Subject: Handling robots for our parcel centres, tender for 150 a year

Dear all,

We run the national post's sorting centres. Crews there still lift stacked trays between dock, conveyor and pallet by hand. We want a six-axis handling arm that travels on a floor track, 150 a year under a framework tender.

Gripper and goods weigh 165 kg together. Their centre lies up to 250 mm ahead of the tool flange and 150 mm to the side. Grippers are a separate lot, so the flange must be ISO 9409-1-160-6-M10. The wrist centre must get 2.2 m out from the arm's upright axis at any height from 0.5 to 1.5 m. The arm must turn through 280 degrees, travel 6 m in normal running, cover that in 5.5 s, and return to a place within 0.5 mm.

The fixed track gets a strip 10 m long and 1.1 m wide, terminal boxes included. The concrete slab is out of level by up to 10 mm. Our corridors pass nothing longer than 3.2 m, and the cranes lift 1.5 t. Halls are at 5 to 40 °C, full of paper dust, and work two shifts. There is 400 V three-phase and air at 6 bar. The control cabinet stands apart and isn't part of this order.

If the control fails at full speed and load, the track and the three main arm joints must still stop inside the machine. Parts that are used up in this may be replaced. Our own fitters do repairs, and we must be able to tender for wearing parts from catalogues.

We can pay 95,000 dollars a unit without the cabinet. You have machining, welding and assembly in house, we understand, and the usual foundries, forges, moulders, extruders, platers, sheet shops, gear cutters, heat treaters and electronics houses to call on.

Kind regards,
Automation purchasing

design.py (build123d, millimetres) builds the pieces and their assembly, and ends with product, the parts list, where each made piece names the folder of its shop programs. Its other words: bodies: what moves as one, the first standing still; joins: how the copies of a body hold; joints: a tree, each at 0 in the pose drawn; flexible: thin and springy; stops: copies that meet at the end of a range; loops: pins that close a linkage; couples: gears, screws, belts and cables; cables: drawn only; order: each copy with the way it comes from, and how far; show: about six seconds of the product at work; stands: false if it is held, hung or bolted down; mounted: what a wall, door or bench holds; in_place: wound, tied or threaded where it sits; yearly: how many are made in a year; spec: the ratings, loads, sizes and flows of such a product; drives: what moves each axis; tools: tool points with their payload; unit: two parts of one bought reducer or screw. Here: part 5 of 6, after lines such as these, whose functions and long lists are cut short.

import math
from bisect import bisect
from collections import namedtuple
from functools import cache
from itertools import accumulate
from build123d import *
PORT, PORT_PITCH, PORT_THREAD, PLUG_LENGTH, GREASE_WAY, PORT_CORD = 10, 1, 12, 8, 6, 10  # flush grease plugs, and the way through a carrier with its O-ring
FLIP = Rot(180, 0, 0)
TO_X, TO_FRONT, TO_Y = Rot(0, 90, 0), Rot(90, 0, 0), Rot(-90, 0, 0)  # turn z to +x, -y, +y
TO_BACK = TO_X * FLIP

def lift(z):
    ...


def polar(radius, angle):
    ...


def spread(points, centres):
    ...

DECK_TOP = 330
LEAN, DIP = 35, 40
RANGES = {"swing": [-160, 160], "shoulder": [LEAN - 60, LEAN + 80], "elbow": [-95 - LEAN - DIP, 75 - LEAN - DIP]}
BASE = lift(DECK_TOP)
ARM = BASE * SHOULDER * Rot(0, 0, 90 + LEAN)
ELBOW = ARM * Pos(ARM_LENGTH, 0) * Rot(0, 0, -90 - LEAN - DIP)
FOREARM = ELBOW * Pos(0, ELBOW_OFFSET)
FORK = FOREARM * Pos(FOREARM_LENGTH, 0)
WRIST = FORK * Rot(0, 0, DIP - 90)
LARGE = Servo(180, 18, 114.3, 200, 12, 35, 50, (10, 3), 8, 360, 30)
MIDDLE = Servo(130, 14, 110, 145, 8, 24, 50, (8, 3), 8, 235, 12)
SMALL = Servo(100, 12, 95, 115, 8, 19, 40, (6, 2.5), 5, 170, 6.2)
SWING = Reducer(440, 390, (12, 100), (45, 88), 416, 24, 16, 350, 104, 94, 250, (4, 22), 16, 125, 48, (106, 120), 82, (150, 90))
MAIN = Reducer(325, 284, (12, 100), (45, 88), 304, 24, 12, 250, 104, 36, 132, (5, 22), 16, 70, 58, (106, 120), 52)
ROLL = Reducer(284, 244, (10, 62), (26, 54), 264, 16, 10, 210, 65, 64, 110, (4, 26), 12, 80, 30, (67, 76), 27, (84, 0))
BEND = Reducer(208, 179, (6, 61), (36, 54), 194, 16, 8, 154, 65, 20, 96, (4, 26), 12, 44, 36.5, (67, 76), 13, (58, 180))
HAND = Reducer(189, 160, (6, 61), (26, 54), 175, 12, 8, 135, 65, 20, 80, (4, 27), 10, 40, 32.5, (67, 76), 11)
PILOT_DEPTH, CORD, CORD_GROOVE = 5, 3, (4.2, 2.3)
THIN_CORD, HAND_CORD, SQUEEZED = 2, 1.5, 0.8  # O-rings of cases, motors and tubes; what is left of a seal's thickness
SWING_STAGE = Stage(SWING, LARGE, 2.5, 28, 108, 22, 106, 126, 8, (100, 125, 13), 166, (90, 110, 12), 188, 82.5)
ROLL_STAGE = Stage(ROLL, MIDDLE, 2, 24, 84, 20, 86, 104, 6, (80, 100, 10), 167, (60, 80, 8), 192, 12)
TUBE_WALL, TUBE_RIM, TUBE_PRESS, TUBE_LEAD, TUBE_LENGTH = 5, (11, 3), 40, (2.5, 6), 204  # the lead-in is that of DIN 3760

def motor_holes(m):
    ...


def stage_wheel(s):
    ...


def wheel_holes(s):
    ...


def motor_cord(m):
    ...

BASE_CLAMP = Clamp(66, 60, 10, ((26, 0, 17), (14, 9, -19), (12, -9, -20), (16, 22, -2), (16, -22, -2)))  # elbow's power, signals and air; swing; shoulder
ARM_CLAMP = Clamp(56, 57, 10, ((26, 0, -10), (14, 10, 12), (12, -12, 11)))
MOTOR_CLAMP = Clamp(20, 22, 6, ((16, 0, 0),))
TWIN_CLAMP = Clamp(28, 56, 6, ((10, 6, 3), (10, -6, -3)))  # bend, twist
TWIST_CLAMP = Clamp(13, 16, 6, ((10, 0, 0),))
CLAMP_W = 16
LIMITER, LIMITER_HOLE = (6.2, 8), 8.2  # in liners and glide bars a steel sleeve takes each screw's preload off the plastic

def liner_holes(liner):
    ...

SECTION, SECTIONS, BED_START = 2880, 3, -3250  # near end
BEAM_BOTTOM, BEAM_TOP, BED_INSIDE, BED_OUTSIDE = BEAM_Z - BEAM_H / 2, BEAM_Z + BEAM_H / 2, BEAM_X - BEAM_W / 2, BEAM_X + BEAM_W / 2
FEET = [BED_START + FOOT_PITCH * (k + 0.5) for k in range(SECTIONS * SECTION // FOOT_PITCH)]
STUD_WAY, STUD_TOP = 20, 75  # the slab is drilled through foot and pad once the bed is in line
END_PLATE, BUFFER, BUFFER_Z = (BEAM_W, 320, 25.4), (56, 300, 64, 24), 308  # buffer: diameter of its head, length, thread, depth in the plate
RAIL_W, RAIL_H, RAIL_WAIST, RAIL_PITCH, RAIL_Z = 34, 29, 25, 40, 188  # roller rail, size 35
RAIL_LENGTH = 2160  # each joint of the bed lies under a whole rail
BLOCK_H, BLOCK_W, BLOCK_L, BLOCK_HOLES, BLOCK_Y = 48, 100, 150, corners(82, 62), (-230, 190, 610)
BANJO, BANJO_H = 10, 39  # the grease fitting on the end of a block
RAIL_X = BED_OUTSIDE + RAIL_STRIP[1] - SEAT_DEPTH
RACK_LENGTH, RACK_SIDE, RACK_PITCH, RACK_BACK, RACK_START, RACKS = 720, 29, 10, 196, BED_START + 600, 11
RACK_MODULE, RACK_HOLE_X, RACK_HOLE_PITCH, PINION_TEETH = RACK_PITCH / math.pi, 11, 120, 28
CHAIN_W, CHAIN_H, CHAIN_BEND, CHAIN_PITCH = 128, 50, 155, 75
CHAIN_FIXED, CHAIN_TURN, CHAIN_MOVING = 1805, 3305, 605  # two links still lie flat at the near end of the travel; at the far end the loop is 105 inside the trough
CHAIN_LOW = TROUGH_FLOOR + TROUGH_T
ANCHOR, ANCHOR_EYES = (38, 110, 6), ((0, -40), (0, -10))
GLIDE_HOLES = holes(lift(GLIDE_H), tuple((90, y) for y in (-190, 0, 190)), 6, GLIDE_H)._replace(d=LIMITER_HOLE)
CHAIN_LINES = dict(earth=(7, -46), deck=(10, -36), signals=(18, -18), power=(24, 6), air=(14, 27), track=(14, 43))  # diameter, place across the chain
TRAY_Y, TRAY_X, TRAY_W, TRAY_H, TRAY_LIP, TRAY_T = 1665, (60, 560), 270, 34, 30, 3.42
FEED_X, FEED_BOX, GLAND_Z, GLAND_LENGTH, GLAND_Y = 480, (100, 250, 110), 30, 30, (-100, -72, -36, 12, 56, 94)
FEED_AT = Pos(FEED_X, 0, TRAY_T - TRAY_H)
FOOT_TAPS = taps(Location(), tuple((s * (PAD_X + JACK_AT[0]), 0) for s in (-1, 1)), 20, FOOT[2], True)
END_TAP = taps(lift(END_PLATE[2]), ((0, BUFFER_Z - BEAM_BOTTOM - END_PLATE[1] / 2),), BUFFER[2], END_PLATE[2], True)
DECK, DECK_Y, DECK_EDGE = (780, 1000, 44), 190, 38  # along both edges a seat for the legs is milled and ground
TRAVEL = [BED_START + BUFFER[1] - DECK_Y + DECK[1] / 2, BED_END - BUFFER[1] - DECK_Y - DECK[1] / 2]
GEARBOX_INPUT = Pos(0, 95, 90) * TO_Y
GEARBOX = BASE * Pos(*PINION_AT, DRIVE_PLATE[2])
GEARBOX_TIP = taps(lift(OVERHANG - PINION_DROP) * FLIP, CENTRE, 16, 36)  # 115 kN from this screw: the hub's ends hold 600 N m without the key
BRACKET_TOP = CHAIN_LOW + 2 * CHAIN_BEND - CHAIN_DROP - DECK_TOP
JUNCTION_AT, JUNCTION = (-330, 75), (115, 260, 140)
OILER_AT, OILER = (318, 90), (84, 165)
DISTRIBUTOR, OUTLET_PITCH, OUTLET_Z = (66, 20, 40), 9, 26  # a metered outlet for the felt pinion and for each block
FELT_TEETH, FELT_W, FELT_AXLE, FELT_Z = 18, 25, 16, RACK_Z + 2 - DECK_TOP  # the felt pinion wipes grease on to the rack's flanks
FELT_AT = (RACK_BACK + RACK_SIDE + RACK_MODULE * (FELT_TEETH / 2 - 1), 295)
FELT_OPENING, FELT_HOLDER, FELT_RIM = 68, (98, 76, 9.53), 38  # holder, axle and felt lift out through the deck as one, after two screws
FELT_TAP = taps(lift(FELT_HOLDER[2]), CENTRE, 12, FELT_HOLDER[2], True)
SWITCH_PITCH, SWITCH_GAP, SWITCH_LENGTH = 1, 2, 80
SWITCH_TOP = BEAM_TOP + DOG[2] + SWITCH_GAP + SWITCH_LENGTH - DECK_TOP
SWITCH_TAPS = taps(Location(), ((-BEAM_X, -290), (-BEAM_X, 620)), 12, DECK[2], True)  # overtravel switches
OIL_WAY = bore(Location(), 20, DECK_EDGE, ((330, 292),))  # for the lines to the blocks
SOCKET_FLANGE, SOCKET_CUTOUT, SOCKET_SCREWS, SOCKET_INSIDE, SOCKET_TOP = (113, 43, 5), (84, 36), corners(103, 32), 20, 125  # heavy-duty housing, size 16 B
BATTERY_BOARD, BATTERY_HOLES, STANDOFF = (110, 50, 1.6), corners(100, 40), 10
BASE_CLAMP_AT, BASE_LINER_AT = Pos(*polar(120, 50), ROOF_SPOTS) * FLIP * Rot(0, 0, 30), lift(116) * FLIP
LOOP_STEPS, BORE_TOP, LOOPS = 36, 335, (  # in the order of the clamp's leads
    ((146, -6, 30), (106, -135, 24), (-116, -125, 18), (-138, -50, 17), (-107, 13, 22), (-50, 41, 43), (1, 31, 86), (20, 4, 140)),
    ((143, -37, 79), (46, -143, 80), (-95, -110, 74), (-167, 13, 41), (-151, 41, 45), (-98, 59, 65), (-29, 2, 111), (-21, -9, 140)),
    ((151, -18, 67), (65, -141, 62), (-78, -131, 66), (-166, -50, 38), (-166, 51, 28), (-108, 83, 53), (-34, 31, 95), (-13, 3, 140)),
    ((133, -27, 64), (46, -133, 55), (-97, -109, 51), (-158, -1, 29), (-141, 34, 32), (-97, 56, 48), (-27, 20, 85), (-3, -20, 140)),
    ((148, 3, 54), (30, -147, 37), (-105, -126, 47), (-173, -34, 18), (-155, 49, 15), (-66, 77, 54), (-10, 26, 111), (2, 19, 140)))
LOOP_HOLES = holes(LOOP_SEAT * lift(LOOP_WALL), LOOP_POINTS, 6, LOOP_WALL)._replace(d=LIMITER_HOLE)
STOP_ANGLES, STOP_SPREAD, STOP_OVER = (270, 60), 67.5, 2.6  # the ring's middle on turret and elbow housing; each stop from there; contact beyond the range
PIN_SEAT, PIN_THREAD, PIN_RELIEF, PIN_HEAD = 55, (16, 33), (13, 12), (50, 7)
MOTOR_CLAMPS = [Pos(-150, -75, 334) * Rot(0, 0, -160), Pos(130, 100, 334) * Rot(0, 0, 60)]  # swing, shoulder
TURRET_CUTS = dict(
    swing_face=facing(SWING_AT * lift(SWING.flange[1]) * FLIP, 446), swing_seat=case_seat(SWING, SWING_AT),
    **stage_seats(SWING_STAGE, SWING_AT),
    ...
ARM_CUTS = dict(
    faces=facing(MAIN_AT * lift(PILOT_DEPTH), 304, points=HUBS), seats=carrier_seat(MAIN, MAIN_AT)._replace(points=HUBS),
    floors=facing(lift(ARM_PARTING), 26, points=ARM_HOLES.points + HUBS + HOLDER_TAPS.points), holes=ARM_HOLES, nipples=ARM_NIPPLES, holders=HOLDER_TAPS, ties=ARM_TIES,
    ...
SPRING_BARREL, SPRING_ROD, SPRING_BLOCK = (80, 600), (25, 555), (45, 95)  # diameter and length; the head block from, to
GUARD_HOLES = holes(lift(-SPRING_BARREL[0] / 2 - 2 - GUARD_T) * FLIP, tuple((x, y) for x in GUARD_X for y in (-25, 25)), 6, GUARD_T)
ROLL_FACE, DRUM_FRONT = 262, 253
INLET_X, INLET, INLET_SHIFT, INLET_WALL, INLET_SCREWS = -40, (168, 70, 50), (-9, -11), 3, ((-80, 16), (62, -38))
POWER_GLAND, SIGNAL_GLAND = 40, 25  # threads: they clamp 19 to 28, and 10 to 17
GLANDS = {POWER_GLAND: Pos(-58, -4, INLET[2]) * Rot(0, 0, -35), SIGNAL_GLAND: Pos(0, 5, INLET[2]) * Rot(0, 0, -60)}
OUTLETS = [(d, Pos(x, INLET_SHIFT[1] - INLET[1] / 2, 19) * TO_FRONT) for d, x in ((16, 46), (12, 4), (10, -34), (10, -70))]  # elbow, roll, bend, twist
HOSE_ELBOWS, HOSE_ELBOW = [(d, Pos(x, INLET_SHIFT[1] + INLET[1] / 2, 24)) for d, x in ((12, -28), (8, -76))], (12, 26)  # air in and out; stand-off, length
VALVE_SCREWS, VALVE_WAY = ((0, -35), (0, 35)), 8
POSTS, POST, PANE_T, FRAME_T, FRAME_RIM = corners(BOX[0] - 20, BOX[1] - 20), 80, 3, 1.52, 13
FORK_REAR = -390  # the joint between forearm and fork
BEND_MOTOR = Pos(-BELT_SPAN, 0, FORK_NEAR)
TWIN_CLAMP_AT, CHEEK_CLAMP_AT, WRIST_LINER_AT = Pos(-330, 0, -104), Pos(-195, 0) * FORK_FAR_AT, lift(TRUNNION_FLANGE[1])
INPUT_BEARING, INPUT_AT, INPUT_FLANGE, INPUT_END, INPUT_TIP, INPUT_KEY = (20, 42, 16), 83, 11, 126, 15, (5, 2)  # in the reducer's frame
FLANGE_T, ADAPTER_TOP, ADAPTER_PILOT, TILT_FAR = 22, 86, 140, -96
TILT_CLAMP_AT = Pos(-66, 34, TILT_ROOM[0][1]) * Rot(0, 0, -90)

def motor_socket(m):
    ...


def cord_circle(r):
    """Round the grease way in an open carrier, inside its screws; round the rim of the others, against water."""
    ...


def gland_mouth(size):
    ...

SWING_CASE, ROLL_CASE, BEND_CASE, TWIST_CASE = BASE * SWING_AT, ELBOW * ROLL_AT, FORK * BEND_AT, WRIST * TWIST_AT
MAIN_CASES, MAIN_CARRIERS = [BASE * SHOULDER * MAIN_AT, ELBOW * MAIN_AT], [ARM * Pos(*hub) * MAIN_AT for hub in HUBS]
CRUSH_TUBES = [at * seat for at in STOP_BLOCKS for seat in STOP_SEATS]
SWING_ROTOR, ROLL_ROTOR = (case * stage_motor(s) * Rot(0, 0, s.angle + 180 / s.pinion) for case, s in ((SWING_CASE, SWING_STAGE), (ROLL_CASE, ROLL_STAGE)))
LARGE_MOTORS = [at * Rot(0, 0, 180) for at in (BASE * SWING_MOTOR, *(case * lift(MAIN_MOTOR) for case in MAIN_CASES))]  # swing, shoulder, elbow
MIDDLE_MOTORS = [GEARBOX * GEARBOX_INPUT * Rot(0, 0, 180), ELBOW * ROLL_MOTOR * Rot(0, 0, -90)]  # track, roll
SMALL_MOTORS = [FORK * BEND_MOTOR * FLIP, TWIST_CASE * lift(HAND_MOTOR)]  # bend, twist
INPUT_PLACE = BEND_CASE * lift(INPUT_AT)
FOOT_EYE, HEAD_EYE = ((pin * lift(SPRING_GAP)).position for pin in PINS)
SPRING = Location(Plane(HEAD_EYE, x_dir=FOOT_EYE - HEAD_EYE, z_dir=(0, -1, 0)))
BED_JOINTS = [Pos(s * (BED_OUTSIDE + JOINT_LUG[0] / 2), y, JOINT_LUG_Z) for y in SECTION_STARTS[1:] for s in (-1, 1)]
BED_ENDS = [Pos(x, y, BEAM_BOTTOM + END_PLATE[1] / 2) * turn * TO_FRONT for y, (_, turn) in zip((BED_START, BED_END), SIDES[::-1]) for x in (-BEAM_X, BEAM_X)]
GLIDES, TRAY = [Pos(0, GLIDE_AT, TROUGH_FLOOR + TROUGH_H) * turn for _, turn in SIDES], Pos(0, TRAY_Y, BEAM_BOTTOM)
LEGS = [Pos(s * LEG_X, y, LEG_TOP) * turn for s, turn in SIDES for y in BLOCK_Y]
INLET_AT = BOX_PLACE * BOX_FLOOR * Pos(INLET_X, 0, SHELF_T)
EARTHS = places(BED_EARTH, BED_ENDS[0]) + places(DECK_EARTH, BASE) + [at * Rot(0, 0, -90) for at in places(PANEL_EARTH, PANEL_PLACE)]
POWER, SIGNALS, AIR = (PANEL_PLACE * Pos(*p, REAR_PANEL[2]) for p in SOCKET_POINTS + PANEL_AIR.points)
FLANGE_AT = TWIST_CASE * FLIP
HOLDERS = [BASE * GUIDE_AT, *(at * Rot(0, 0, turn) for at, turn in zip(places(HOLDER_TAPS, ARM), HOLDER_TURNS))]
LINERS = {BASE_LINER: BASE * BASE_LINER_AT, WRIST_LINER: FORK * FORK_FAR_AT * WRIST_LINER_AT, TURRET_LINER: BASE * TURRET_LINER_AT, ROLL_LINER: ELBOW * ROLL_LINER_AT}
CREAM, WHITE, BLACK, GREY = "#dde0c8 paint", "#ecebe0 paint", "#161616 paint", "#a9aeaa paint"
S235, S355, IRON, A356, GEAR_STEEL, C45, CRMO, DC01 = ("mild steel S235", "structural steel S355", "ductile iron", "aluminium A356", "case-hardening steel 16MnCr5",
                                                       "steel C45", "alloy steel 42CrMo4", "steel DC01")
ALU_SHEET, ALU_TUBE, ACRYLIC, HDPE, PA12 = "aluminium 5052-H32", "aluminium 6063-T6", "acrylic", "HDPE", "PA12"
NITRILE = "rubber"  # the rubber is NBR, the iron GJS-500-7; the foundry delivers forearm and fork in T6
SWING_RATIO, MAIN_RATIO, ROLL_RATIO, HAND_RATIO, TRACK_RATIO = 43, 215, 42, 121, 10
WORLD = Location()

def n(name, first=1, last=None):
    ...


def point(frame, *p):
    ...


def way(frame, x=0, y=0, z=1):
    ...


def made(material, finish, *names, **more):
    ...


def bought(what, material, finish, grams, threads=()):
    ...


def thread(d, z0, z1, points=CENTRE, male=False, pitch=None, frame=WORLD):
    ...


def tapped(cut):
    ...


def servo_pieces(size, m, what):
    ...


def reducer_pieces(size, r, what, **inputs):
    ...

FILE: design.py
def sun_threads(s):
    return thread(s.screw, stage_wheel(s), stage_wheel(s) - 16, wheel_holes(s).points)


def bearing_pieces(size, what, grams):
    return {f"{size} inner ring": bought(what, "bearing steel", "ground steel", 0.4 * grams), f"{size} outer ring": bought(what, "bearing steel", "ground steel", 0.6 * grams)}


def clamp_piece(c):
    leads = ", ".join(str(d) for d, *_ in c.leads)
    return bought(f"cable clamp with a split rubber insert for {leads}, on a stud M{c.stud}", "steel", "zinc steel", 0.05 * c.d ** 2 + 8, thread(c.stud, 0, -1.5 * c.stud, male=True))


def limiter_piece(cut):
    return bought(f"compression limiter for M6, {LIMITER[1]} x {cut.depth}", "steel", "zinc steel", 0.16 * cut.depth)


def stator_side(size, k):
    return [f"{size} motor {part}-{k}" for part in ("case", "stator", "brake", "encoder", "plug")]


def servo(size, k):
    return stator_side(size, k) + n(f"{size} motor rotor", k)


def case_side(size, k=1):
    return n(f"{size} reducer case", k) + n(f"{size} reducer seal", k)


def carrier_side(size, k=1):
    return n(f"{size} reducer carrier", k) + n(f"{size} reducer crank", 3 * k - 2, 3 * k)


def reducer(size, k=1):
    """On the bench it stands on its carrier."""
    return carrier_side(size, k) + case_side(size, k)


def bearing(size, k=1):
    return n(f"{size} inner ring", k) + n(f"{size} outer ring", k)


def stop_parts(k):
    return [copy for name, count in (("Stop block", 1), ("Stop dowel", 6), ("Stop screw", 12), ("Crush tube", 2), ("Stop buffer", 2), ("Buffer screw", 4)) for copy in n(name, count * (k - 1) + 1, count * k)]


def on_the_pin(eye):
    return n("Eye inner ring", eye) + n("Eye spacer", eye) + n("Eye spacer", eye + 2)


def hinge(name, on, frame, span=None, moves=None, axis=(0, 0, 1)):
    return {"name": name, "type": "hinge", "on": on, "moves": moves or name, "at": point(frame), "axis": way(frame, *axis), **({"range": span} if span else {})}


def put(copies, frame=None, travel=100):
    """The copies come in against the z of the frame."""
    return {"put": [copies] if isinstance(copies, str) else copies, **({"from": way(frame), "travel": travel} if frame is not None else {})}


def group(name, frame, travel, *steps):
    return [{"group": name, "steps": list(steps)}, put("@" + name, frame, travel)]


def pinned_reducer(size, k, pin, frame, travel=100):
    """The dowel is pressed in on the bench, before the reducer is fitted: the carrier's back stands on a ring anvil, notched for the three crank gears."""
    return group(f"{size.lower()} reducer {k}", frame, travel, put(reducer(size, k)), put(n("Carrier dowel", pin), frame))


def main_reducer_steps(k):
    """The shoulder's or the elbow's reducer goes on to its barrel, with its stops."""
    tubes = [put(copies, CRUSH_TUBES[j - 1]) for j in (2 * k - 1, 2 * k) for copies in (n("Crush tube", j), n("Stop buffer", j), n("Buffer screw", 2 * j - 1, 2 * j))]
    return [put(n("Main case O-ring", k), TO_FRONT), *pinned_reducer("Main", k, k + 1, TO_FRONT), put(n("Main case screw", 12 * k - 11, 12 * k), TO_FRONT, 120),
            *group(f"stop {k}", TO_FRONT, 100, put(n("Stop block", k)), *tubes),
            put(n("Stop screw", 12 * k - 11, 12 * k), TO_FRONT, 120), put(n("Stop dowel", 6 * k - 5, 6 * k), TO_FRONT), put(n("Main O-ring", k), TO_FRONT)]


def section_lugs(k, side):
    """The lugs at the far and the near end of a beam; side is 0 on the left."""
    return n("Joint lug", 2 * k + side + 1) * (k < SECTIONS - 1) + n("Joint lug", len(BED_JOINTS) + 2 * k + side - 1) * (k > 0)


def bed_section(k):
    feet, gussets = (4 * k + 1, 4 * k + 4), n("Gusset", 16 * k + 1, 16 * k + 16)
    ends = [put(n("End plate", k + 1, k + 2), BED_ENDS[k], 40), put(n("Switch dog", k // 2 + 1), WORLD, 150)]
    tray = [put("Feed tray-1", FLIP), put(n("Tray screw", 1, 4), FLIP)]
    bars = [put(n("Rail strip", 2 * k + side + 1) + section_lugs(k, side), out, 40) for side, out in enumerate((TO_BACK, TO_X))]
    return group(f"bed {k + 1}", WORLD, 400, put(n("Foot plate", *feet)), put(n("Cross tube", *feet), WORLD), put(n("Left beam", k + 1), WORLD, 220), put(n("Right beam", k + 1), WORLD, 220),
                 put(gussets, WORLD, 220), *bars, put(n("Rack strip", k + 1), WORLD, 40), *(tray if k == 1 else ends),
                 put(n("Jack nut", 8 * k + 1, 8 * k + 8), WORLD, 220), put(n("Jack screw", 8 * k + 1, 8 * k + 8), WORLD, 240))


def lead(d, *runs, finish="black rubber"):
    """runs: a body, its frame, and points with their headings."""
    return {"d": d, "finish": finish, "through": [[body, point(frame, *p[:3]), way(frame, *p[3:])] for body, frame, *marks in runs for p in marks]}


def into_plug(body, m, at):
    return body, at * motor_socket(m), (0, 0, 0.2 * m.side, 0, 0, -1)


def grease_outlet(k):
    return OILER_AT[0] + OUTLET_PITCH * (k - 3), OILER_AT[1] + OILER[0] / 2 + DISTRIBUTOR[1], OUTLET_Z, 0, 1, 0


def block_line(k):
    """From the distributor down through the deck, across under it to the left side, and along over the blocks to a banjo."""
    side, row = (-1, 1)[k // 3], k % 3
    (u, v), = spread(OIL_WAY.points, (polar(5.5, 240 - 60 * k),))
    x, y, along, over = side * (RAIL_X + BANJO_H), BLOCK_Y[row] + (BLOCK_L + BANJO) / 2, row - 1, RAIL_Z + BLOCK_W / 2 + 14 - DECK_TOP
    across = [(at, 340 + 6 * row, -DECK[2] - 4, -1, 0, 0) for at in (285, -285)] * (side < 0)
    run = [(x, at, over, 0, along, 0) for at in (320 + 70 * along, y - 35 * along)] * abs(along)
    return lead(4, ("carriage", BASE, grease_outlet(k + 1), (u, v, 2, 0, 0, -1), (u, v, 2 - DECK_EDGE, 0, 0, -1), *across, *run, (x, y, RAIL_Z + BANJO / 2 - DECK_TOP, 0, 0, -1)), finish="white plastic")


def behind(socket, x=0):
    return "carriage", socket, (x, 0, -SOCKET_INSIDE, 0, 0, -1)


def clamped(body, at, clamp, k=0):
    _, y, z = clamp.leads[k]
    return body, at, *((x, y, clamp.height + z, 1, 0, 0) for x in (-CLAMP_W / 2, CLAMP_W / 2))


def up_the_base(k, start, *runs, **more):
    """From a socket through the base's clamp, round the horseshoe and up the bore. It is free from that clamp to the turret's."""
    d, u, v = BASE_CLAMP.leads[k]
    clamp, top = BASE_CLAMP_AT * Pos(CLAMP_W / 2, u, BASE_CLAMP.height + v), (-u, -v, BORE_TOP)
    path = Edge.make_spline([clamp.position, *LOOPS[k], top], [way(clamp, 1, 0, 0), (0, 0, 1)], scale=False)
    step = path.param_at_point(LOOPS[k][-1]) / LOOP_STEPS
    loop = [(*(path @ (j * step)), *(path % (j * step))) for j in range(1, LOOP_STEPS + 1)]
    return lead(d, start, clamped("carriage", BASE * BASE_CLAMP_AT, BASE_CLAMP, k), ("carriage", BASE, *loop), ("turret", BASE, (*top, 0, 0, 1)), *runs, **more)


def to_the_elbow(k, start, turret, shoulder, elbow, end, **more):
    """A free loop at shoulder and elbow takes up the joint's turn."""
    return up_the_base(k, start, ("turret", BASE, *turret), clamped("turret", HOLDERS[0], ARM_CLAMP, k), ("lower arm", ARM, *shoulder),
                       *(clamped("lower arm", at, ARM_CLAMP, k) for at in HOLDERS[1:]), ("lower arm", ARM, elbow[0]), ("elbow housing", ELBOW, *elbow[1:]),
                       ("elbow housing", INLET_AT * end, (0, 0, 0, 0, 0, -1)), **more)


def from_the_elbow(k, *runs):
    d, at = OUTLETS[k]
    return lead(d, ("elbow housing", INLET_AT * at, (0, 0, GLAND_LENGTH, 0, 0, 1)), *runs)


def along_the_forearm(k):
    _, y, z = TWIN_CLAMP.leads[k]
    return (("elbow housing", FOREARM, (ROLL_FACE - TUBE_LENGTH, y, z, 1, 0, 0)), ("forearm", FOREARM, (300, y, z, 1, 0, 0)), ("forearm", FORK, (FORK_REAR - 10, y, z - 36, 1, 0, -0.2)),
            clamped("forearm", FORK * TWIN_CLAMP_AT, TWIN_CLAMP, k))


def hose_end(k):
    return HOSE_ELBOWS[k][1] * Pos(0, *HOSE_ELBOW)


def from_the_chain(line, *runs, **more):
    d, x = CHAIN_LINES[line]
    return lead(d, ("carriage", BASE, (x, CHAIN_MOVING + 10, BRACKET_TOP + CHAIN_H / 2, 0, -1, 0)), *runs, **more)


def to_the_feed_box(line, at, dive):
    (d, x), low = CHAIN_LINES[line], (TRAY_T - TRAY_H) / 2
    return lead(d, ("bed", WORLD, (x, CHAIN_FIXED + 10, CHAIN_LOW + CHAIN_H / 2, 0, -1, 0), dive), ("bed", TRAY, *((x, at, low, 1, 0, 0) for x in (BED_INSIDE, BED_OUTSIDE))),
                ("bed", TRAY * FEED_AT, (-FEED_BOX[0] / 2 - GLAND_LENGTH, at, GLAND_Z, 1, 0, 0)), finish="green plastic" if line == "earth" else "black rubber")


DIVES = ((-44, 1665, 120, 0.1, -1, -0.7), (-31, 1680, 120, 0.1, -1, -0.7), (-12, 1695, 120, 0.1, -1, -0.8), (12, 1715, 115, 0.2, -0.9, -1), (29, 1755, 118, 0.1, -0.5, -1), (44, 1765, 112, 0.1, -0.3, -1))

# Cap screws are class 12.9. Threads in the arm and on shafts get anaerobic locking compound, which also seals the two of the swing motor that open into the grease.
SCREWS = {"Jack screw": "ISO4017 M20x60", "Jack nut": "ISO4032 M20", "Anchor nut": "ISO4032 M16", "Splice screw": "ISO4762 M12x25", "Rail screw": "ISO4762 M8x35",
          "Joint screw": "ISO4762 M16x140", "Joint nut": "ISO4032 M16", "Joint dowel": "ISO2338 16x100",
          "Rack screw": "ISO4762 M8x35", "Trough screw": "ISO7380 M6x12", "Anchor screw": "ISO7380 M6x8", "Chain screw": "ISO4762 M6x12", "Block screw": "ISO4762 M10x50", "Deck screw": "ISO4762 M12x35",
          "Drive plate screw": "ISO4762 M12x40", "Gearbox screw": "ISO4762 M10x25", "Chain bracket screw": "ISO4762 M8x20", "Fitting screw": "ISO4762 M6x16",
          "Base screw": "ISO4762 M20x70", "Base dowel": "ISO2338 16x40", "Panel screw": "ISO7380 M5x12", "Board screw": "ISO4762 M3x6", "Large motor screw": "ISO4762 M12x40",
          "Motor screw": "ISO4762 M8x25", "Bend motor screw": "ISO4762 M8x20", "End screw": "ISO4762 M8x25", "Swing wheel screw": "ISO4762 M8x25", "Carrier screw": "ISO4762 M16x55",
          "Turret screw": "ISO4762 M16x90", "Main input screw": "ISO4762 M8x45", "Main case screw": "ISO4762 M12x65", "Guard screw": "ISO7380 M6x12",
          "Roll wheel screw": "ISO4762 M6x25", "Roll case screw": "ISO4762 M10x45", "Box screw": "ISO4762 M6x16", "Valve screw": "ISO4762 M6x10",
          "Forearm screw": "ISO4762 M12x50", "Fork screw": "ISO4762 M12x55", "Link washer": "ISO7089 M12", "Tilt screw": "ISO4762 M12x35", "Bend case screw": "ISO4762 M8x45",
          "Stop screw": "ISO4762 M12x75", "Socket panel screw": "ISO7380 M5x16", "Socket screw": "ISO4762 M4x10",
          "Trunnion screw": "ISO4762 M6x20", "Motor plate screw": "ISO4762 M6x20", "Pulley screw": "ISO4762 M5x16", "Twist input screw": "ISO4762 M5x30", "Flange screw": "ISO4762 M10x20",
          "Track end screw": "ISO4017 M16x40", "Glide screw": "ISO7380 M6x45", "Tray screw": "ISO4762 M6x12", "Feed box screw": "ISO4762 M6x10", "Felt holder screw": "ISO4762 M8x25",
          "Leg dowel": "ISO2338 12x50", "Buffer screw": "ISO4762 M6x80", "Liner screw": "ISO7380 M6x20", "Long liner screw": "ISO7380 M6x30", "Loop liner screw": "ISO7380 M6x12",
          "Shelf screw": "ISO4762 M6x8", "Foot washer": "ISO7089 M16", "Drive plate washer": "ISO7089 M12", "Motor plate washer": "ISO7089 M6"}
BRIGHT_SCREWS = {"Box bracket screw": "ISO4762 M10x20", "Post screw": "ISO7380 M4x12", "Cover screw": "ISO4762 M5x16", "Twist case screw": "ISO4762 M8x70",
                 "Earth screw": "ISO4762 M8x16", "Rating plate screw": "ISO7380 M4x8"}
O_RINGS = {**{size: (cord_circle(r) - CORD, CORD) for size, r in (("Swing", SWING), ("Main", MAIN), ("Roll", ROLL), ("Bend", BEND), ("Wrist", HAND))},
           "Swing case": (SWING.pilot, THIN_CORD), "Main case": (MAIN.pilot, THIN_CORD), "Roll case": (ROLL.pilot, THIN_CORD), "Wrist case": (HAND.pilot, HAND_CORD),
           "Bend case": (BEND.pilot, HAND_CORD), "Port": (PORT_CORD, THIN_CORD), "Swing tube": (SWING.bore, THIN_CORD), "Roll tube": (ROLL.bore, THIN_CORD),
           **{f"{size} pilot": (motor_cord(m), THIN_CORD) for size, m in (("Large", LARGE), ("Middle", MIDDLE), ("Small", SMALL))}}
GUIDE = f"linear roller guide, size 35, long flanged blocks of 73 kN with banjo fittings, rails {RAIL_LENGTH} long"  # 14.7 kN on a block at full side reach: 5400 km
TRACK_GEARBOX = "right-angle planetary gearbox, size 140, 10 to 1, 300 N m, 480 at peak"
RACK_SET = "rack and pinion set, pitch 10, 28 teeth, hardened and ground, quality 6, with its felt greasing pinion of 18 teeth"
CHAIN = "energy chain 128 x 50 for gliding, bend radius 155, free span 2400, with pivoting end brackets and strain relief, harnessed with power, signal and air lines"
GAS_SPRING = "pull-type gas spring 50/25 in a reservoir jacket 80, 263 stroke, 170 bar, 25 to 31 kN, eyes bored 55 to a shoulder, charging valve"  # pinned in empty, then charged

product = {
    "name": "Six-axis industrial robot on a floor track",
    "yearly": 150,
    "pieces": {
        **made(S355, WHITE, "Left beam", "Right beam", "Rail strip", "Rack strip", "Joint lug", "Deck", "Carriage leg", "Drive plate"),
        **made(S355, WHITE, "End plate", threads=thread(BUFFER[2], 0, -END_PLATE[2], END_TAP.points, pitch=2, frame=END_TAP.place)),
        **made(S235, WHITE, "Foot plate", threads=tapped(FOOT_TAPS)),
        **made(S235, WHITE, "Cross tube", "Gusset", "Switch dog", "Splice plate", "Chain bracket", "Feed tray"),
        **made(S235, BLACK, "Floor pad", "Base cover", "Socket panel", "Gear hatch"),
        **made(DC01, WHITE, "Trough", "Middle trough", "Bed pan", "Middle pan"), **made(HDPE, "white plastic", "Glide bar", "Loop liner"),
        **made(PA12, "#26282d plastic", "Base liner", "Turret liner", "Roll liner", "Wrist liner"), **made(ALU_SHEET, "#3a3c34 paint", "Rating plate"),
        **made(S235, CREAM, "Deck shield"), **made(NITRILE, "black rubber", "Hatch gasket", "Panel gasket"), **made(DC01, CREAM, "Spring guard"), **made(DC01, GREY, "Elbow box", "Box frame"),
        **made(S235, "#858270 paint", "Box bracket"), **made(ALU_SHEET, "aluminium", "Type plate"), **made(ACRYLIC, "#2b3a40 plastic", "Box pane"),
        **made(IRON, CREAM, "Turret", threads=tapped(TURRET_CUTS["pin_tap"])), **made(IRON, CREAM, "Lower arm", threads=tapped(ARM_CUTS["pin_tap"])),
        **made(IRON, CREAM, "Base", "Elbow housing", "Tilt housing"), **made(A356, CREAM, "Forearm", "Wrist fork"), **made(A356, BLACK, "Wrist cover"),
        **made(CRMO, "steel", "Swing wheel", "Swing pinion", "Roll wheel", "Roll pinion"), **made(C45, "steel", "Swing tube", "Roll tube"),
        **made(C45, "blackened steel", "Input cover", "Trunnion", "Eye spacer"), **made(C45, CREAM, "Motor adapter"), **made(CRMO, "blackened steel", "Tool flange", "Stop pin"),
        **made(GEAR_STEEL, "blackened steel", "Pivot pin", threads=thread(PIN_THREAD[0], -PIN_RELIEF[1], -PIN_THREAD[1], male=True, frame=lift(-PIN_SEAT))),
        **made(S235, "zinc steel", "Motor plate", "Felt holder"), **made(S355, "zinc steel", "Track end disc", "End disc", "Roll end disc", "Pulley washer"),
        **made(S355, "blackened steel", "Stop block"), **made(ALU_TUBE, "black anodised aluminium", "Crush tube"), **made("FR4", "green plastic", "Battery board", "Tool board"),
        **{name: {"bought": what, "finish": "blackened steel"} for name, what in SCREWS.items()},
        **{name: {"bought": what, "finish": "zinc steel"} for name, what in BRIGHT_SCREWS.items()},
        **servo_pieces("Large", LARGE, "AC servo motor 400 V 5.5 kW, 26 N m, to 4500 rpm, flange 180, with 24 V brake of 80 N m for emergency stops of 11 kJ, absolute encoder and thermal protector"),
        **servo_pieces("Middle", MIDDLE, "AC servo motor 400 V 3 kW, 14 N m, to 4500 rpm, flange 130, with 24 V brake, absolute encoder and thermal protector"),
        **servo_pieces("Small", SMALL, "AC servo motor 400 V 2 kW, 6.4 N m, to 5000 rpm, flange 100, with 24 V brake, absolute encoder and thermal protector"),
        **reducer_pieces("Swing", SWING, f"hollow cycloidal reducer with main bearings, {SWING_RATIO} to 1, 3920 N m", sun=(3600, sun_threads(SWING_STAGE))),
        **reducer_pieces("Main", MAIN, f"cycloidal reducer with main bearings, {MAIN_RATIO} to 1, 4900 N m, 24500 in a crash, its flange soft for dowelling", input=(500,)),
        **reducer_pieces("Roll", ROLL, f"hollow cycloidal reducer with main bearings, {ROLL_RATIO} to 1, 1470 N m, tilting moment 4400 N m", sun=(3700, sun_threads(ROLL_STAGE))),
        **reducer_pieces("Bend", BEND, f"cycloidal reducer with main bearings, {HAND_RATIO} to 1, 1000 N m, 2500 at peak", shaft=(120, thread(5, INPUT_END, INPUT_END - 15))),
        **reducer_pieces("Wrist", HAND, f"cycloidal reducer with main bearings, {HAND_RATIO} to 1, 784 N m, 1960 at peak", input=(210,)),
        **{f"{size} O-ring": {"bought": f"ORING {inside}x{cord}", "material": "rubber NBR"} for size, (inside, cord) in O_RINGS.items()},
        **bearing_pieces("Large", "thin section bearing 100 x 125 x 13, radial, C3, 18.3 kN", 306), **bearing_pieces("Roll", "thin section bearing 80 x 100 x 10, radial, 15 kN", 150),
        **bearing_pieces("Input", "double-row angular contact ball bearing 3004-2RS, 20 x 42 x 16, 14.5 kN", 90),
        **bearing_pieces("Eye", "spherical plain bearing GE 35 UK-2RS, 35 x 55 x 25, PTFE fabric on hard chrome, sealed, 210 kN", 230),
        "Input seal": bought("rotary shaft seal 25 x 32 x 4, type G, nbr", "rubber", "black rubber", 2),
        "Circlip": {**bought("bore circlip DIN 472 42 x 1.75, groove 44.5 x 1.85", "spring steel", "blackened spring steel", 5.4), "flexible": True},
        "Earth lug": bought("bare ring terminal 16 mm2, M8", "copper, tinned", "tin", 4.5),
        "Swing tube seal": bought("rotary shaft seal 90 x 110 x 12, type A, nbr", "rubber", "black rubber", 70),
        "Roll tube seal": bought("rotary shaft seal 60 x 80 x 8, type A, nbr", "rubber", "black rubber", 36),
        "Rail": bought(GUIDE, "bearing steel", "dark steel", 6.3 * RAIL_LENGTH),
        "Guide block": bought(GUIDE, "bearing steel", "blackened steel", 2060, thread(10, BLOCK_H, BLOCK_H - 18, BLOCK_HOLES)),
        "Rack": bought(RACK_SET, "hardened steel", "dark steel", 4080), "Track pinion": bought(RACK_SET, "hardened steel", "steel", 1250),
        "Felt pinion": bought(RACK_SET, "felt", "#b9b2a0 plastic", 45),
        "Felt axle": bought("drilled axle 16 for a felt pinion, stud M12, with hose nipple", "steel", "zinc steel", 150, thread(FELT_TAP.d, 0, FELT_HOLDER[2], male=True)),
        "Anchor stud": {"bought": "bonded anchor stud M16 x 200, class 8.8", "material": "steel", "finish": "blackened steel", "threads": thread(16, 0, STUD_TOP, male=True)},

        "Gearbox case": bought(TRACK_GEARBOX, "steel", BLACK, 14000, thread(8, 0, -22, motor_holes(MIDDLE), frame=GEARBOX_INPUT)),
        "Gearbox output": bought(TRACK_GEARBOX, "steel", "ground steel", 3100, tapped(GEARBOX_TIP)), "Gearbox input": bought(TRACK_GEARBOX, "steel", "steel", 450),
        "End buffer": bought("hydraulic buffer M64x2 with lock nut, 100 of stroke, 2500 J at 2.1 m/s", "steel", "blackened steel", 5000, thread(BUFFER[2], 0, -BUFFER[3], male=True, pitch=2)),
        "Swing buffer": bought("polyurethane sleeve 60 for a 40 pin, 90 Shore A, 94 long", "rubber", "black rubber", 180),
        "Stop buffer": bought("polyurethane stop pad 60 x 30 x 16, 70 Shore D, bonded to a steel plate of 10", "polyurethane and steel", "black rubber", 160),
        "Diamond pin": bought("hardened diamond locating pin, head 15.95, shank 16 m6, 40 long", "hardened steel", "ground steel", 49),
        **{name: bought("hardened diamond locating pin, head 9.95, shank 10 m6, 20 long", "hardened steel", "ground steel", 9.5) for name in ("Carrier dowel", "Fork dowel")},
        "Stop dowel": bought("hardened dowel pin ISO 8734 12 m6 x 36", "hardened steel", "ground steel", 32),
        "Energy chain": bought(CHAIN, "PA6", "#26282d plastic", 20200), "Chain anchor": bought(CHAIN, "steel", "zinc steel", 190, thread(6, 0, ANCHOR[2], ANCHOR_EYES)),
        "Edge guard": bought("self-adhesive edge guard for sheet of 2 to 3, 90 long", "rubber EPDM", "black rubber", 5),
        **{f"{name} liner sleeve": limiter_piece(liner_holes(liner)) for name, liner in zip(("Base", "Wrist", "Turret", "Roll"), LINERS)}, "Glide sleeve": limiter_piece(GLIDE_HOLES),
        "Loop liner sleeve": limiter_piece(LOOP_HOLES),
        "Glide nut": bought("lock nut M6, ISO 10511", "steel", "zinc steel", 2.4, thread(6, 0, 6)),
        "Feed box": bought("die-cast terminal box 250 x 100 x 110, IP66, with terminals, an air union and twelve cable glands", "aluminium", GREY, 3200),
        "Junction box": bought("die-cast terminal box 260 x 115 x 140, IP66, with two cable glands", "aluminium", "#34322e paint", 2600),
        "Lubricator": bought("electric grease pump 24 V, 500 ml, with level switch and seven-way progressive distributor", "aluminium", "#26282d plastic", 1800),
        "Overtravel switch": bought("inductive proximity switch M12 x 80, 4 mm range, 24 V, normally closed, with lock nut", "brass", "chrome", 60, thread(12, 0, -65, male=True, pitch=SWITCH_PITCH)),
        "Panel socket": bought("heavy-duty connector 16 B with hood, 500 V, 12 poles of 40 A, 6 of 16 A and earth", "aluminium", GREY, 620),
        "Signal socket": bought("heavy-duty connector 16 B with hood, 250 V, 72 poles of 10 A and earth", "aluminium", GREY, 560),
        "Air coupling": bought("bulkhead quick coupling M25 for air, 10 bar, with nipple", "brass", "brass", 190, thread(25, 0, -20, male=True, pitch=1.5)),
        "Socket nut": bought("lock nut M25x1.5", "brass", "chrome", 12, thread(25, 0, 5, pitch=1.5)),
        "Stud standoff": bought("male-female hexagon standoff M3 x 10 + 3, brass", "brass", "brass", 2, thread(3, 0, -3, male=True) + thread(3, STANDOFF, 3)),
        "Standoff": bought("brass spacer nut M3 x 10", "brass", "brass", 1.8, thread(3, 0, STANDOFF)),
        "Box post": bought("hexagon standoff M4 x 80, female-female, brass", "brass", "brass", 22, thread(4, 0, 14) + thread(4, POST, POST - 14)),
        "Conduit holder": clamp_piece(ARM_CLAMP), "Base clamp": clamp_piece(BASE_CLAMP), "Motor lead clamp": clamp_piece(MOTOR_CLAMP),
        "Twin clamp": clamp_piece(TWIN_CLAMP), "Twist lead clamp": clamp_piece(TWIST_CLAMP),
        "Grease nipple": bought("grease nipple M10, DIN 71412 A", "steel", "zinc steel", 7, thread(10, 0, -7, male=True)),
        "Drain plug": bought("screw plug M16 with bonded seal", "steel", "zinc steel", 22, thread(16, 0, -12, male=True)),
        "Hole plug": bought("ribbed blanking plug 26", "rubber EPDM", "black rubber", 3.4),
        "Port plug": bought("taper screw plug DIN 906 M10x1", "steel", "zinc steel", 4, thread(PORT, 0, -PLUG_LENGTH, male=True, pitch=PORT_PITCH)),
        "Gas spring head": bought(GAS_SPRING, "steel", CREAM, 3900, thread(6, -42, -30, GUARD_HOLES.points[:2])),
        "Gas spring barrel": bought(GAS_SPRING, "steel", BLACK, 8500, thread(6, -42, -30, GUARD_HOLES.points[2:])),
        "Gas spring rod": bought(GAS_SPRING, "steel", "chrome", 2900),
        "Harness inlet": bought("distribution housing 168 x 70 x 50, IP65, with plug-in terminals 500 V 40 A, four motor glands and an air way", "aluminium", BLACK, 850,
                                thread(6, 0, 14, INLET_SCREWS) + [t for size, at in GLANDS.items() for t in thread(size, 0, -2 * INLET_WALL, pitch=1.5, frame=at)]),
        **{name: bought(f"elbow cable gland M{size}, 45 degrees, with strain relief", "brass", "brass", grams, thread(size, 0, -2 * INLET_WALL, male=True, pitch=1.5))
           for name, size, grams in (("Conduit gland", POWER_GLAND, 330), ("Signal gland", SIGNAL_GLAND, 110))},
        "Air valve": bought("solenoid valve 3/2, 24 V 3 W, with regulator, on a sub-base", "aluminium", "aluminium", 900, thread(6, 0, 12, VALVE_SCREWS)),
        "Motor pulley": bought("timing pulley HTD 5M, 32 teeth, 25 mm belt, bore 19, keyway", "aluminium 6061", "aluminium", 160),
        "Input pulley": bought("timing pulley HTD 5M, 48 teeth, 25 mm belt, bore 15, keyway", "aluminium 6061", "aluminium", 320),
        "Belt": {**bought("timing belt round-tooth 5 mm, 25 wide, endless, 780 long, 156 teeth", "rubber", "black rubber", 66), "flexible": True},
    },
    "bodies": {
        "bed": [],
        "carriage": [*n("Guide block", 1, 6), *n("Carriage leg", 1, 6), *n("Block screw", 1, 24), "Deck-1", *n("Deck screw", 1, 24), "Drive plate-1", *n("Drive plate screw", 1, 4), *n("Drive plate washer", 1, 4),
                     "Gearbox case-1", *n("Gearbox screw", 1, 4), *stator_side("Middle", 1), *n("Motor screw", 1, 4), "Chain bracket-1", *n("Chain bracket screw", 1, 2), "Energy chain-1", *n("Chain screw", 1, 2),
                     "Deck shield-1", "Junction box-1", "Lubricator-1", "Type plate-1", *n("Fitting screw", 1, 10), *n("Overtravel switch", 1, 2), *n("Earth lug", 2, 3), *n("Earth screw", 2, 3),
                     *n("Leg dowel", 1, 6), "Base clamp-1", "Base liner-1", *n("Base liner sleeve", 1, 2), *n("Liner screw", 1, 2), "Loop liner-1", *n("Loop liner sleeve", 1, 3), *n("Loop liner screw", 1, 3),
                     "Felt axle-1", "Felt holder-1", *n("Felt holder screw", 1, 2),
                     "Base-1", *n("Base screw", 1, 8), "Base dowel-1", "Diamond pin-1", "Stop pin-1", "Swing buffer-1", "Base cover-1", *n("Panel screw", 1, 4), "Port plug-1", "Port O-ring-1", "Carrier dowel-1",
                     "Panel gasket-1", "Socket panel-1", *n("Socket panel screw", 1, 4), "Panel socket-1", "Signal socket-1", *n("Socket screw", 1, 8), "Air coupling-1", "Earth lug-4", "Earth screw-4",
                     "Socket nut-1", "Battery board-1", *n("Stud standoff", 1, 4), *n("Board screw", 1, 4), *carrier_side("Swing"), "Large outer ring-2", "Swing O-ring-1", "Swing tube-1", "Swing tube O-ring-1", *n("Carrier screw", 1, 12)],
        "track pinion": ["Track pinion-1", "Gearbox output-1", "Track end disc-1", "Track end screw-1"],
        "track rotor": ["Middle motor rotor-1", "Gearbox input-1"],
        "felt pinion": ["Felt pinion-1"],
        "turret": ["Turret-1", *n("Turret screw", 1, 16), *case_side("Swing"), "Large outer ring-1", "Swing tube seal-1", *stator_side("Large", 1), *stator_side("Large", 2),
                   *n("Large motor screw", 1, 8), *case_side("Main"), *n("Main case screw", 1, 12), *stop_parts(1), "Conduit holder-1", "Grease nipple-1", "Drain plug-1", "Drain plug-3", "Pivot pin-1", *on_the_pin(2),
                   "Swing case O-ring-1", "Main case O-ring-1", *n("Large pilot O-ring", 1, 2),
                   *n("Motor lead clamp", 1, 2), "Turret liner-1", *n("Turret liner sleeve", 1, 2), *n("Long liner screw", 1, 2), "Rating plate-1", *n("Rating plate screw", 1, 2)],
        "swing sun": ["Swing reducer sun-1", "Swing wheel-1", *n("Swing wheel screw", 1, 6), *n("Large inner ring", 1, 2)],
        "swing rotor": ["Large motor rotor-1", "Swing pinion-1", "End disc-1", "End screw-1"],
        "shoulder rotor": ["Large motor rotor-2", "Main reducer input-1", "Main input screw-1"],
        "lower arm": ["Lower arm-1", *carrier_side("Main", 1), *carrier_side("Main", 2), *n("Main O-ring", 1, 2), *n("Carrier screw", 13, 42), *n("Carrier dowel", 2, 3), *n("Grease nipple", 2, 3), "Pivot pin-2", *on_the_pin(1),
                      *n("Conduit holder", 2, 3)],
        "spring barrel": ["Gas spring head-1", "Gas spring barrel-1", "Spring guard-1", *n("Guard screw", 1, 4), "Eye outer ring-1"],
        "spring rod": ["Gas spring rod-1", "Eye outer ring-2"],
        "elbow housing": ["Elbow housing-1", *case_side("Main", 2), *n("Main case screw", 13, 24), *stop_parts(2), *stator_side("Large", 3), *n("Large motor screw", 9, 12), "Drain plug-2", "Grease nipple-4",
                          *case_side("Roll"), *n("Roll case screw", 1, 16), "Roll outer ring-1", "Roll tube seal-1", *stator_side("Middle", 2), *n("Motor screw", 5, 8),
                          "Main case O-ring-2", "Roll case O-ring-1", "Large pilot O-ring-3", "Middle pilot O-ring-1", "Hatch gasket-1", "Roll liner-1", *n("Roll liner sleeve", 1, 2), *n("Long liner screw", 3, 4), "Signal gland-1",
                          "Gear hatch-1", *n("Panel screw", 5, 8), "Box bracket-1", *n("Box bracket screw", 1, 2), "Elbow box-1", "Harness inlet-1", "Conduit gland-1", "Air valve-1",
                          *n("Box screw", 1, 2), "Shelf screw-1", *n("Valve screw", 1, 2), *n("Box post", 1, 4), "Box pane-1", "Box frame-1", *n("Post screw", 1, 8), "Tool board-1", *n("Standoff", 1, 4), *n("Board screw", 5, 12)],
        "elbow rotor": ["Large motor rotor-3", "Main reducer input-2", "Main input screw-2"],
        "roll sun": ["Roll reducer sun-1", "Roll wheel-1", *n("Roll wheel screw", 1, 6), *n("Roll inner ring", 1, 2)],
        "roll rotor": ["Middle motor rotor-2", "Roll pinion-1", "Roll end disc-1", "End screw-2"],
        "forearm": ["Forearm-1", *carrier_side("Roll"), "Roll O-ring-1", "Roll tube-1", "Roll tube O-ring-1", *n("Forearm screw", 1, 12), "Wrist fork-1", *n("Fork screw", 1, 6), *n("Hole plug", 1, 6),
                    "Roll outer ring-2", "Carrier dowel-4", "Fork dowel-1", *n("Link washer", 1, 18), "Port plug-2", "Port O-ring-2", "Grease nipple-5", "Twin clamp-1", "Twist lead clamp-1", "Wrist liner-1", *n("Wrist liner sleeve", 1, 2), *n("Liner screw", 3, 4),
                    *case_side("Bend"), "Input cover-1", "Input outer ring-1", "Input seal-1", "Circlip-1", "Bend case O-ring-1", *n("Bend case screw", 1, 16), "Trunnion-1", *n("Trunnion screw", 1, 6), "Large inner ring-3",
                    "Motor plate-1", *n("Motor plate screw", 1, 4), *n("Motor plate washer", 1, 4), *stator_side("Small", 1), *n("Bend motor screw", 1, 4), "Belt-1", *n("Wrist cover", 1, 2), *n("Cover screw", 1, 12)],
        "bend input": ["Bend reducer shaft-1", "Input inner ring-1", "Input pulley-1", "Pulley washer-2", "Pulley screw-2"],
        "bend rotor": ["Small motor rotor-1", "Motor pulley-1", "Pulley washer-1", "Pulley screw-1"],
        "wrist": ["Tilt housing-1", *carrier_side("Bend"), "Bend O-ring-1", "Carrier dowel-5", *n("Tilt screw", 1, 12), "Large outer ring-3", *case_side("Wrist"), "Motor adapter-1",
                  *stator_side("Small", 2), *n("Motor screw", 9, 12), *n("Twist case screw", 1, 12), "Wrist case O-ring-1", "Small pilot O-ring-1", *n("Port plug", 3, 4), "Port O-ring-3", "Twist lead clamp-2"],
        "twist rotor": ["Small motor rotor-2", "Wrist reducer input-1", "Twist input screw-1"],
        "flange": ["Tool flange-1", *n("Flange screw", 1, 12), *carrier_side("Wrist"), "Wrist O-ring-1", "Carrier dowel-6", "Drain plug-4"],
    },
    "joins": [  # the welds are MAG fillets
        *([f"{part}-{k + 1}", f"{side} beam-{k // 4 + 1}", "weld"] for k in range(len(FEET)) for part in ("Foot plate", "Cross tube") for side in ("Left", "Right")),
        *([f"Gusset-{k + 1}", other, "weld"] for k in range(4 * len(FEET)) for other in (f"Foot plate-{k // 4 + 1}", f"{('Left', 'Right')[k // 2 % 2]} beam-{k // 16 + 1}")),
        ["End plate-1", "Left beam-1", "weld"], ["End plate-2", "Right beam-1", "weld"], ["End plate-3", "Left beam-3", "weld"], ["End plate-4", "Right beam-3", "weld"],
        ["Switch dog-1", "Left beam-1", "weld"], ["Switch dog-2", "Left beam-3", "weld"],
        *([bar, f"{name} beam-{k + 1}", "weld"] for k in range(SECTIONS) for side, name in enumerate(("Left", "Right"))
          for bar in n("Rail strip", 2 * k + side + 1) + n("Rack strip", k + 1) * side + section_lugs(k, side)),
        *([f"Joint dowel-{k + 1}", f"Joint lug-{k + 1}", "press"] for k in range(len(BED_JOINTS))),
        *([guard, "Middle trough-1", "glue"] for guard in n("Edge guard", 1, 2)), *([f"Leg dowel-{k + 1}", f"Carriage leg-{k + 1}", "press"] for k in range(len(LEGS))),
        *([pin, f"{part}-{k}", "press"] for k in (1, 2) for pin in n("Stop dowel", 6 * k - 5, 6 * k) for part in ("Stop block", "Main reducer case")),
        *([pin, "Deck-1", "press"] for pin in ("Base dowel-1", "Diamond pin-1")), *([plug, "Wrist fork-1", "press"] for plug in n("Hole plug", 1, 6)),
        *([race, "Swing reducer sun-1", "press"] for race in n("Large inner ring", 1, 2)), ["Swing tube seal-1", "Turret-1", "press"], ["Swing tube-1", "Swing reducer carrier-1", "press"],
        *([race, "Roll reducer sun-1", "press"] for race in n("Roll inner ring", 1, 2)), ["Roll tube seal-1", "Elbow housing-1", "press"], ["Roll tube-1", "Roll reducer carrier-1", "press"],
        ["Large outer ring-3", "Tilt housing-1", "press"], ["Stop pin-1", "Base-1", "press"], ["Swing buffer-1", "Stop pin-1", "press"], ["Fork dowel-1", "Forearm-1", "press"],
        *([pin, f"{size} reducer carrier-{k}", "press"] for pin, (size, k) in zip(n("Carrier dowel", 1, 6), (("Swing", 1), ("Main", 1), ("Main", 2), ("Roll", 1), ("Bend", 1), ("Wrist", 1)))),
        ["Input outer ring-1", "Input cover-1", "press"], ["Input inner ring-1", "Bend reducer shaft-1", "press"], ["Input seal-1", "Input cover-1", "press"],
        ["Eye outer ring-1", "Gas spring head-1", "press"], ["Eye outer ring-2", "Gas spring rod-1", "press"],
    ],
    "joints": [
        {"name": "track", "type": "slide", "on": "bed", "moves": "carriage", "at": [RAIL_X, DECK_Y, RAIL_Z], "axis": [0, 1, 0], "range": TRAVEL},  # buffer to buffer
        # The arm's ranges are the controller's. Swing, shoulder and elbow meet their buffers about 3 degrees beyond each end; the gas spring then has 50 of stroke left, 14 degrees.
        hinge("swing", "carriage", SWING_CASE, RANGES["swing"], "turret"),
        hinge("shoulder", "turret", MAIN_CASES[0], RANGES["shoulder"], "lower arm"),
        hinge("elbow", "lower arm", MAIN_CASES[1], RANGES["elbow"], "elbow housing"),
        hinge("roll", "elbow housing", ROLL_CASE, [-210, 210], "forearm"),
        hinge("bend", "forearm", BEND_CASE, [-30 - DIP, 210 - DIP], "wrist"),
        hinge("twist", "wrist", TWIST_CASE, [-360, 360], "flange"),
        hinge("track pinion", "carriage", GEARBOX), hinge("track rotor", "carriage", MIDDLE_MOTORS[0]), hinge("felt pinion", "carriage", BASE * Pos(*FELT_AT, FELT_Z + FELT_W)),
        hinge("swing sun", "turret", SWING_CASE * lift(SWING_STAGE.bearing_at)), hinge("swing rotor", "turret", SWING_ROTOR),
        hinge("shoulder rotor", "turret", LARGE_MOTORS[1]), hinge("elbow rotor", "elbow housing", LARGE_MOTORS[2]),
        hinge("roll sun", "elbow housing", ROLL_CASE * lift(ROLL_STAGE.bearing_at)), hinge("roll rotor", "elbow housing", ROLL_ROTOR),
        hinge("bend input", "forearm", INPUT_PLACE), hinge("bend rotor", "forearm", FORK * BEND_MOTOR), hinge("twist rotor", "wrist", SMALL_MOTORS[1]),
        hinge("spring barrel", "lower arm", SPRING),
        {"name": "spring rod", "type": "slide", "on": "spring barrel", "moves": "spring rod", "at": point(SPRING, SPRING_BARREL[1], 0), "axis": way(SPRING, 1, 0, 0), "range": [-60, 203]},
    ],
    "loops": [{"between": ["spring rod", "turret"], "at": list(FOOT_EYE), "axis": [0, 1, 0]}],
    "stops": [{"joint": "track", "at": TRAVEL[0], "between": ["Deck-1", "End buffer-1"]}, {"joint": "track", "at": TRAVEL[1], "between": ["Deck-1", "End buffer-3"]},
              *({"joint": joint, "at": end + side * over, "between": [link, stop]} for joint, over, link, stops in (
                  ("swing", 3, "Turret-1", 2 * n("Swing buffer")), ("shoulder", STOP_OVER, "Lower arm-1", n("Stop buffer", 1, 2)[::-1]), ("elbow", STOP_OVER, "Lower arm-1", n("Stop buffer", 3, 4)))
                for end, side, stop in zip(RANGES[joint], (-1, 1), stops))],
    "couples": [
        {"follows": "track pinion", "drive": "track", "ratio": 360 / (PINION_TEETH * RACK_PITCH), "between": ["Track pinion-1", "Rack-5"], "unit": True},
        {"follows": "felt pinion", "drive": "track", "ratio": 360 / (FELT_TEETH * RACK_PITCH), "between": ["Felt pinion-1", "Rack-5"], "unit": True},
        {"follows": "track rotor", "drive": "track pinion", "ratio": TRACK_RATIO, "between": ["Gearbox input-1", "Gearbox output-1"], "unit": True},
        {"follows": "swing sun", "drive": "swing", "ratio": -SWING_RATIO, "between": ["Swing reducer sun-1", "Swing reducer crank-1"], "unit": True},
        {"follows": "swing rotor", "drive": "swing sun", "ratio": -SWING_STAGE.wheel / SWING_STAGE.pinion, "between": ["Swing pinion-1", "Swing wheel-1"]},
        {"follows": "shoulder rotor", "drive": "shoulder", "ratio": MAIN_RATIO, "between": ["Main reducer input-1", "Main reducer crank-1"], "unit": True},
        {"follows": "elbow rotor", "drive": "elbow", "ratio": -MAIN_RATIO, "between": ["Main reducer input-2", "Main reducer crank-4"], "unit": True},
        {"follows": "roll sun", "drive": "roll", "ratio": ROLL_RATIO, "between": ["Roll reducer sun-1", "Roll reducer crank-1"], "unit": True},
        {"follows": "roll rotor", "drive": "roll sun", "ratio": -ROLL_STAGE.wheel / ROLL_STAGE.pinion, "between": ["Roll pinion-1", "Roll wheel-1"]},
        {"follows": "bend input", "drive": "bend", "ratio": HAND_RATIO, "between": ["Bend reducer shaft-1", "Bend reducer crank-1"], "unit": True},
        {"follows": "bend rotor", "drive": "bend input", "between": ["Motor pulley-1", "Input pulley-1"], "belt": "Belt-1"},
        {"follows": "twist rotor", "drive": "twist", "ratio": HAND_RATIO, "between": ["Wrist reducer input-1", "Wrist reducer crank-1"], "unit": True},
    ],
    # At full reach and load the gas spring takes 6400 of the shoulder's 10200 N m, and the roll reducer's bearing carries 2700 of its 4400 N m.
    "drives": [
        {"joint": joint, "by": [f"{size} motor stator-{k}", f"{size} motor rotor-{k}"], "rated": rated, "peak": peak, "speed": speed, "brake": True}
        for joint, size, k, rated, peak, speed in (
            ("track", "Middle", 1, 2650, 8000, 1400), ("swing", "Large", 1, 3650, 9800, 125), ("shoulder", "Large", 2, 4750, 12250, 115), ("elbow", "Large", 3, 4750, 12250, 125),
            ("roll", "Middle", 2, 980, 2450, 155), ("bend", "Small", 1, 980, 2500, 160), ("twist", "Small", 2, 650, 1950, 220))],
    "tools": [{"on": "Tool flange-1", "at": point(FLANGE_AT, 0, 0, FLANGE_T), "payload_kg": 165}],
    # All rails come from the cabinet, through the feed box and the energy chain, to the base's sockets:
    #   400 V three-phase from one amplifier a motor: swing, shoulder, elbow 14 A (42 peak); track, roll 8 A (24); bend, twist 5 A (15).
    #   24 V 8 A for the seven brakes, each with its own output; 24 V 2 A for the tool board, the valve, the lubricator and the overtravel switches.
    #   5 V 1 A for the encoders, kept alive at 3.6 V by the battery board. Its lead ends in the signal socket, where all seven encoders take it; the track's has a lead of its own from the hood.
    # The cabinet holds the isolator and a breaker or fuse for each rail. The site earths the bed at its lug; the deck, with the base on it, has its own lead, and a second goes from the deck to the socket panel.
    # The stop buttons and the cell's gate (two channels) and the overtravel switches (one for each end) brake the axes, then cut the amplifiers and drop the brakes.
    # Air at 6 bar runs through the base's coupling and the elbow's housing to the valve, whose outlet takes the gripper's hose.
    # The power socket has only the 18 phases and earth; brakes, encoders, thermal protectors and tool take 53 poles of the signal socket.
    # To the elbow a power lead (12 phases and earth) and a screened signal lead run side by side. Its housing shares them out to four motor leads, and to the tool board.
    "cables": [
        *(to_the_feed_box(*line) for line in zip(CHAIN_LINES, GLAND_Y, DIVES)),
        *(from_the_chain(line, ("carriage", socket, (0, 0, top, 0, 0, -1))) for line, socket, top in (("power", POWER, SOCKET_TOP), ("signals", SIGNALS, SOCKET_TOP), ("air", AIR, 65))),
        to_the_elbow(0, behind(POWER, 3), [(11, -146, 410, 0.3, -1, -0.6)], [(-81, 166, 285, -0.1, 0.1, 1), (-100, 32, 367, 0, -1, -0.6), (-61, 4, 241, 0.9, 0.8, -1)],
                     [(1214, -10, 248, 0.9, -1, 0.8), (-47, 176, 217, 1, 0.8, -0.9)], GLANDS[POWER_GLAND] * gland_mouth(POWER_GLAND)),
        to_the_elbow(1, behind(SIGNALS, 2), [(-14, -56, 444, 0.1, -1, 0.3), (21, -159, 425, 0.8, -1, -0.9)], [(-2, 170, 374, 0.4, 0.5, 1), (-53, 75, 441, -0.3, -0.6, -1), (-62, 37, 309, 0.2, -0.4, -1)],
                     [(1240, -74, 281, 0.3, -1, -0.4), (20, 273, 232, 0.5, 1, -0.5)], GLANDS[SIGNAL_GLAND] * gland_mouth(SIGNAL_GLAND)),
        to_the_elbow(2, (*behind(AIR), (-17, -39, -124, 0.1, 0, -1)), [(-45, -17, 443, -1, -0.9, 0.3), (-57, -192, 388, 1, -0.7, 0.3)], [(-63, 149, 342, -0.1, -0.1, 1), (-87, 77, 411, 0.1, -1, -0.2), (-56, 21, 316, 0.2, -0.1, -1)],
                     [(1225, -79, 280, 0.9, -1, 0.7), (0, 260, 249, 0.2, 1, -1)], hose_end(0), finish="white plastic"),
        up_the_base(3, behind(POWER, -22), ("turret", BASE, (-98, -55, 377, -1, -0.5, -1)), clamped("turret", BASE * MOTOR_CLAMPS[0], MOTOR_CLAMP),
                    ("turret", BASE, (-267, -1, 335, 0, 1, 0), (-163, 186, 343, 0.7, 1, 0.2), (-92, 294, 448, 0.1, 0.2, 1), (-83, 228, 572, 0, -1, 0)), into_plug("turret", LARGE, LARGE_MOTORS[0])),
        up_the_base(4, behind(POWER, 28), ("turret", BASE, (99, 60, 375, 0.8, 0.6, -1)), clamped("turret", BASE * MOTOR_CLAMPS[1], MOTOR_CLAMP),
                    ("turret", BASE, (166, 215, 361, 0.1, 1, 0.2), (183, 300, 445, 0.2, 0, 1)), into_plug("turret", LARGE, LARGE_MOTORS[1])),
        *(lead(8, behind(SIGNALS, x), clamped("carriage", BASE * BASE_CLAMP_AT, BASE_CLAMP, k)[:3]) for k, x in ((3, -16), (4, 36))),  # they join the swing's and the shoulder's lead
        lead(8, ("elbow housing", INLET_AT * hose_end(1), (0, 0, 0, 0, 0, 1)), ("elbow housing", ELBOW, (5, 355, 147, -1, 0.1, -0.7), (-14, 431, 116, 0, 1, 0)), finish="white plastic"),
        from_the_elbow(0, ("elbow housing", ELBOW, (133, 390, -160, -0.4, -0.5, -1), (-92, 82, -303, -0.2, -1, 0.2)), into_plug("elbow housing", LARGE, LARGE_MOTORS[2])),
        from_the_elbow(1, ("elbow housing", ELBOW, (50, 427, -76, -1, -0.1, -0.5), (-81, 370, -106, 0, -1, 0)), into_plug("elbow housing", MIDDLE, MIDDLE_MOTORS[1])),
        from_the_elbow(2, ("elbow housing", ELBOW, (38, 404, -22, -1, -1, -0.3), (2, 333, -19, 0, -1, 0.2)), *along_the_forearm(0),
                       ("forearm", FORK, (-286, 6, -43, 1, 0, 0.2), (-231, 1, 20, 0.1, 0, 1)), into_plug("forearm", SMALL, SMALL_MOTORS[0])),
        from_the_elbow(3, ("elbow housing", ELBOW, (23, 390, 0, -0.5, -1, -0.1), (-1, 319, 0, 0, -1, 0)), *along_the_forearm(1),
                       ("forearm", FORK, (-266, -4, -100, 0.4, 0, -1)), clamped("forearm", FORK * CHEEK_CLAMP_AT, TWIST_CLAMP),
                       ("forearm", FORK, (-50, 0, -172, 1, 0, 0), (7, -2, -124, 0.2, 0, 1)), ("wrist", WRIST, (12, 36, -71, 0, 1, 0.6), (-28, 79, -56, -1, 0, 0)),
                       clamped("wrist", WRIST * TILT_CLAMP_AT, TWIST_CLAMP), ("wrist", WRIST, (-16, -5, -59, 1, 0.5, 0)), into_plug("wrist", SMALL, SMALL_MOTORS[1])),
        from_the_chain("track", ("carriage", BASE, (69, 535, 120, 0.4, -0.2, 1), (88, 627, 192, 0, 1, 0), (142, 714, 137, 1, -0.1, -0.7)), into_plug("carriage", MIDDLE, MIDDLE_MOTORS[0])),
        lead(4, ("carriage", SIGNALS, (12, 0, SOCKET_TOP, 0, 0, 1)), ("carriage", BASE, (70, 490, 110, 1, 1, 0.3), (128, 625, 118, 0.1, 1, 0), (160, 665, 108, 1, 0, 0)), into_plug("carriage", MIDDLE, MIDDLE_MOTORS[0])),
        from_the_chain("deck", ("carriage", BASE, (-120, 470, 100, -1, -0.7, 0), (JUNCTION_AT[0], 229, 60, 0, -1, 0))),
        lead(5, ("carriage", BASE, (*SWITCH_TAPS.points[0], SWITCH_TOP, 0, 0, 1), (-238, -262, 32, -0.3, 1, 0), (-245, -150, 30, 0, 1, 0), (-290, -116, 50, -1, 0.2, 0.3), (JUNCTION_AT[0], -79, 60, 0, 1, 0))),
        lead(5, ("carriage", BASE, (*SWITCH_TAPS.points[1], SWITCH_TOP, 0, 0, 1), (-240, 575, 45, -0.3, -1, 0), (JUNCTION_AT[0], 229, 60, 0, -1, 0))),
        from_the_chain("earth", ("carriage", BASE, (-80, 535, 45, -0.6, -1, -0.5)), ("carriage", EARTHS[1], (0, 50, 6, 0, -1, -0.2), (0, 23.5, 4, 0, -1, 0)), finish="green plastic"),
        lead(5, ("carriage", BASE, (OILER_AT[0] - 25, OILER_AT[1] + 42, 52, 0, 1, 0), (215, 285, 85, -1, 0.4, 0.3), (80, 310, 122, -1, 0, 0), (-100, 310, 122, -1, 0, 0), (-270, 310, 75, -1, 0, -0.2),
                 (JUNCTION_AT[0], 229, 60, 0, -1, 0))),
        lead(4, ("carriage", BASE, grease_outlet(0), (262, 255, 48, -0.4, 1, 0), (*FELT_AT, FELT_HOLDER[2] + 8, 0, 0, -1)), finish="white plastic"), *(block_line(k) for k in range(6)),
        lead(7, ("carriage", EARTHS[3], (0, 23.5, 4, 0, 1, 0)), ("carriage", BASE, (120, 330, 60, 0, 1, -0.5), (60, 470, 12, -1, 0.2, 0), (-45, 480, 8, -1, 0, 0)),
             ("carriage", EARTHS[2], (0, 23.5, 4, 0, -1, 0)), finish="green plastic"),
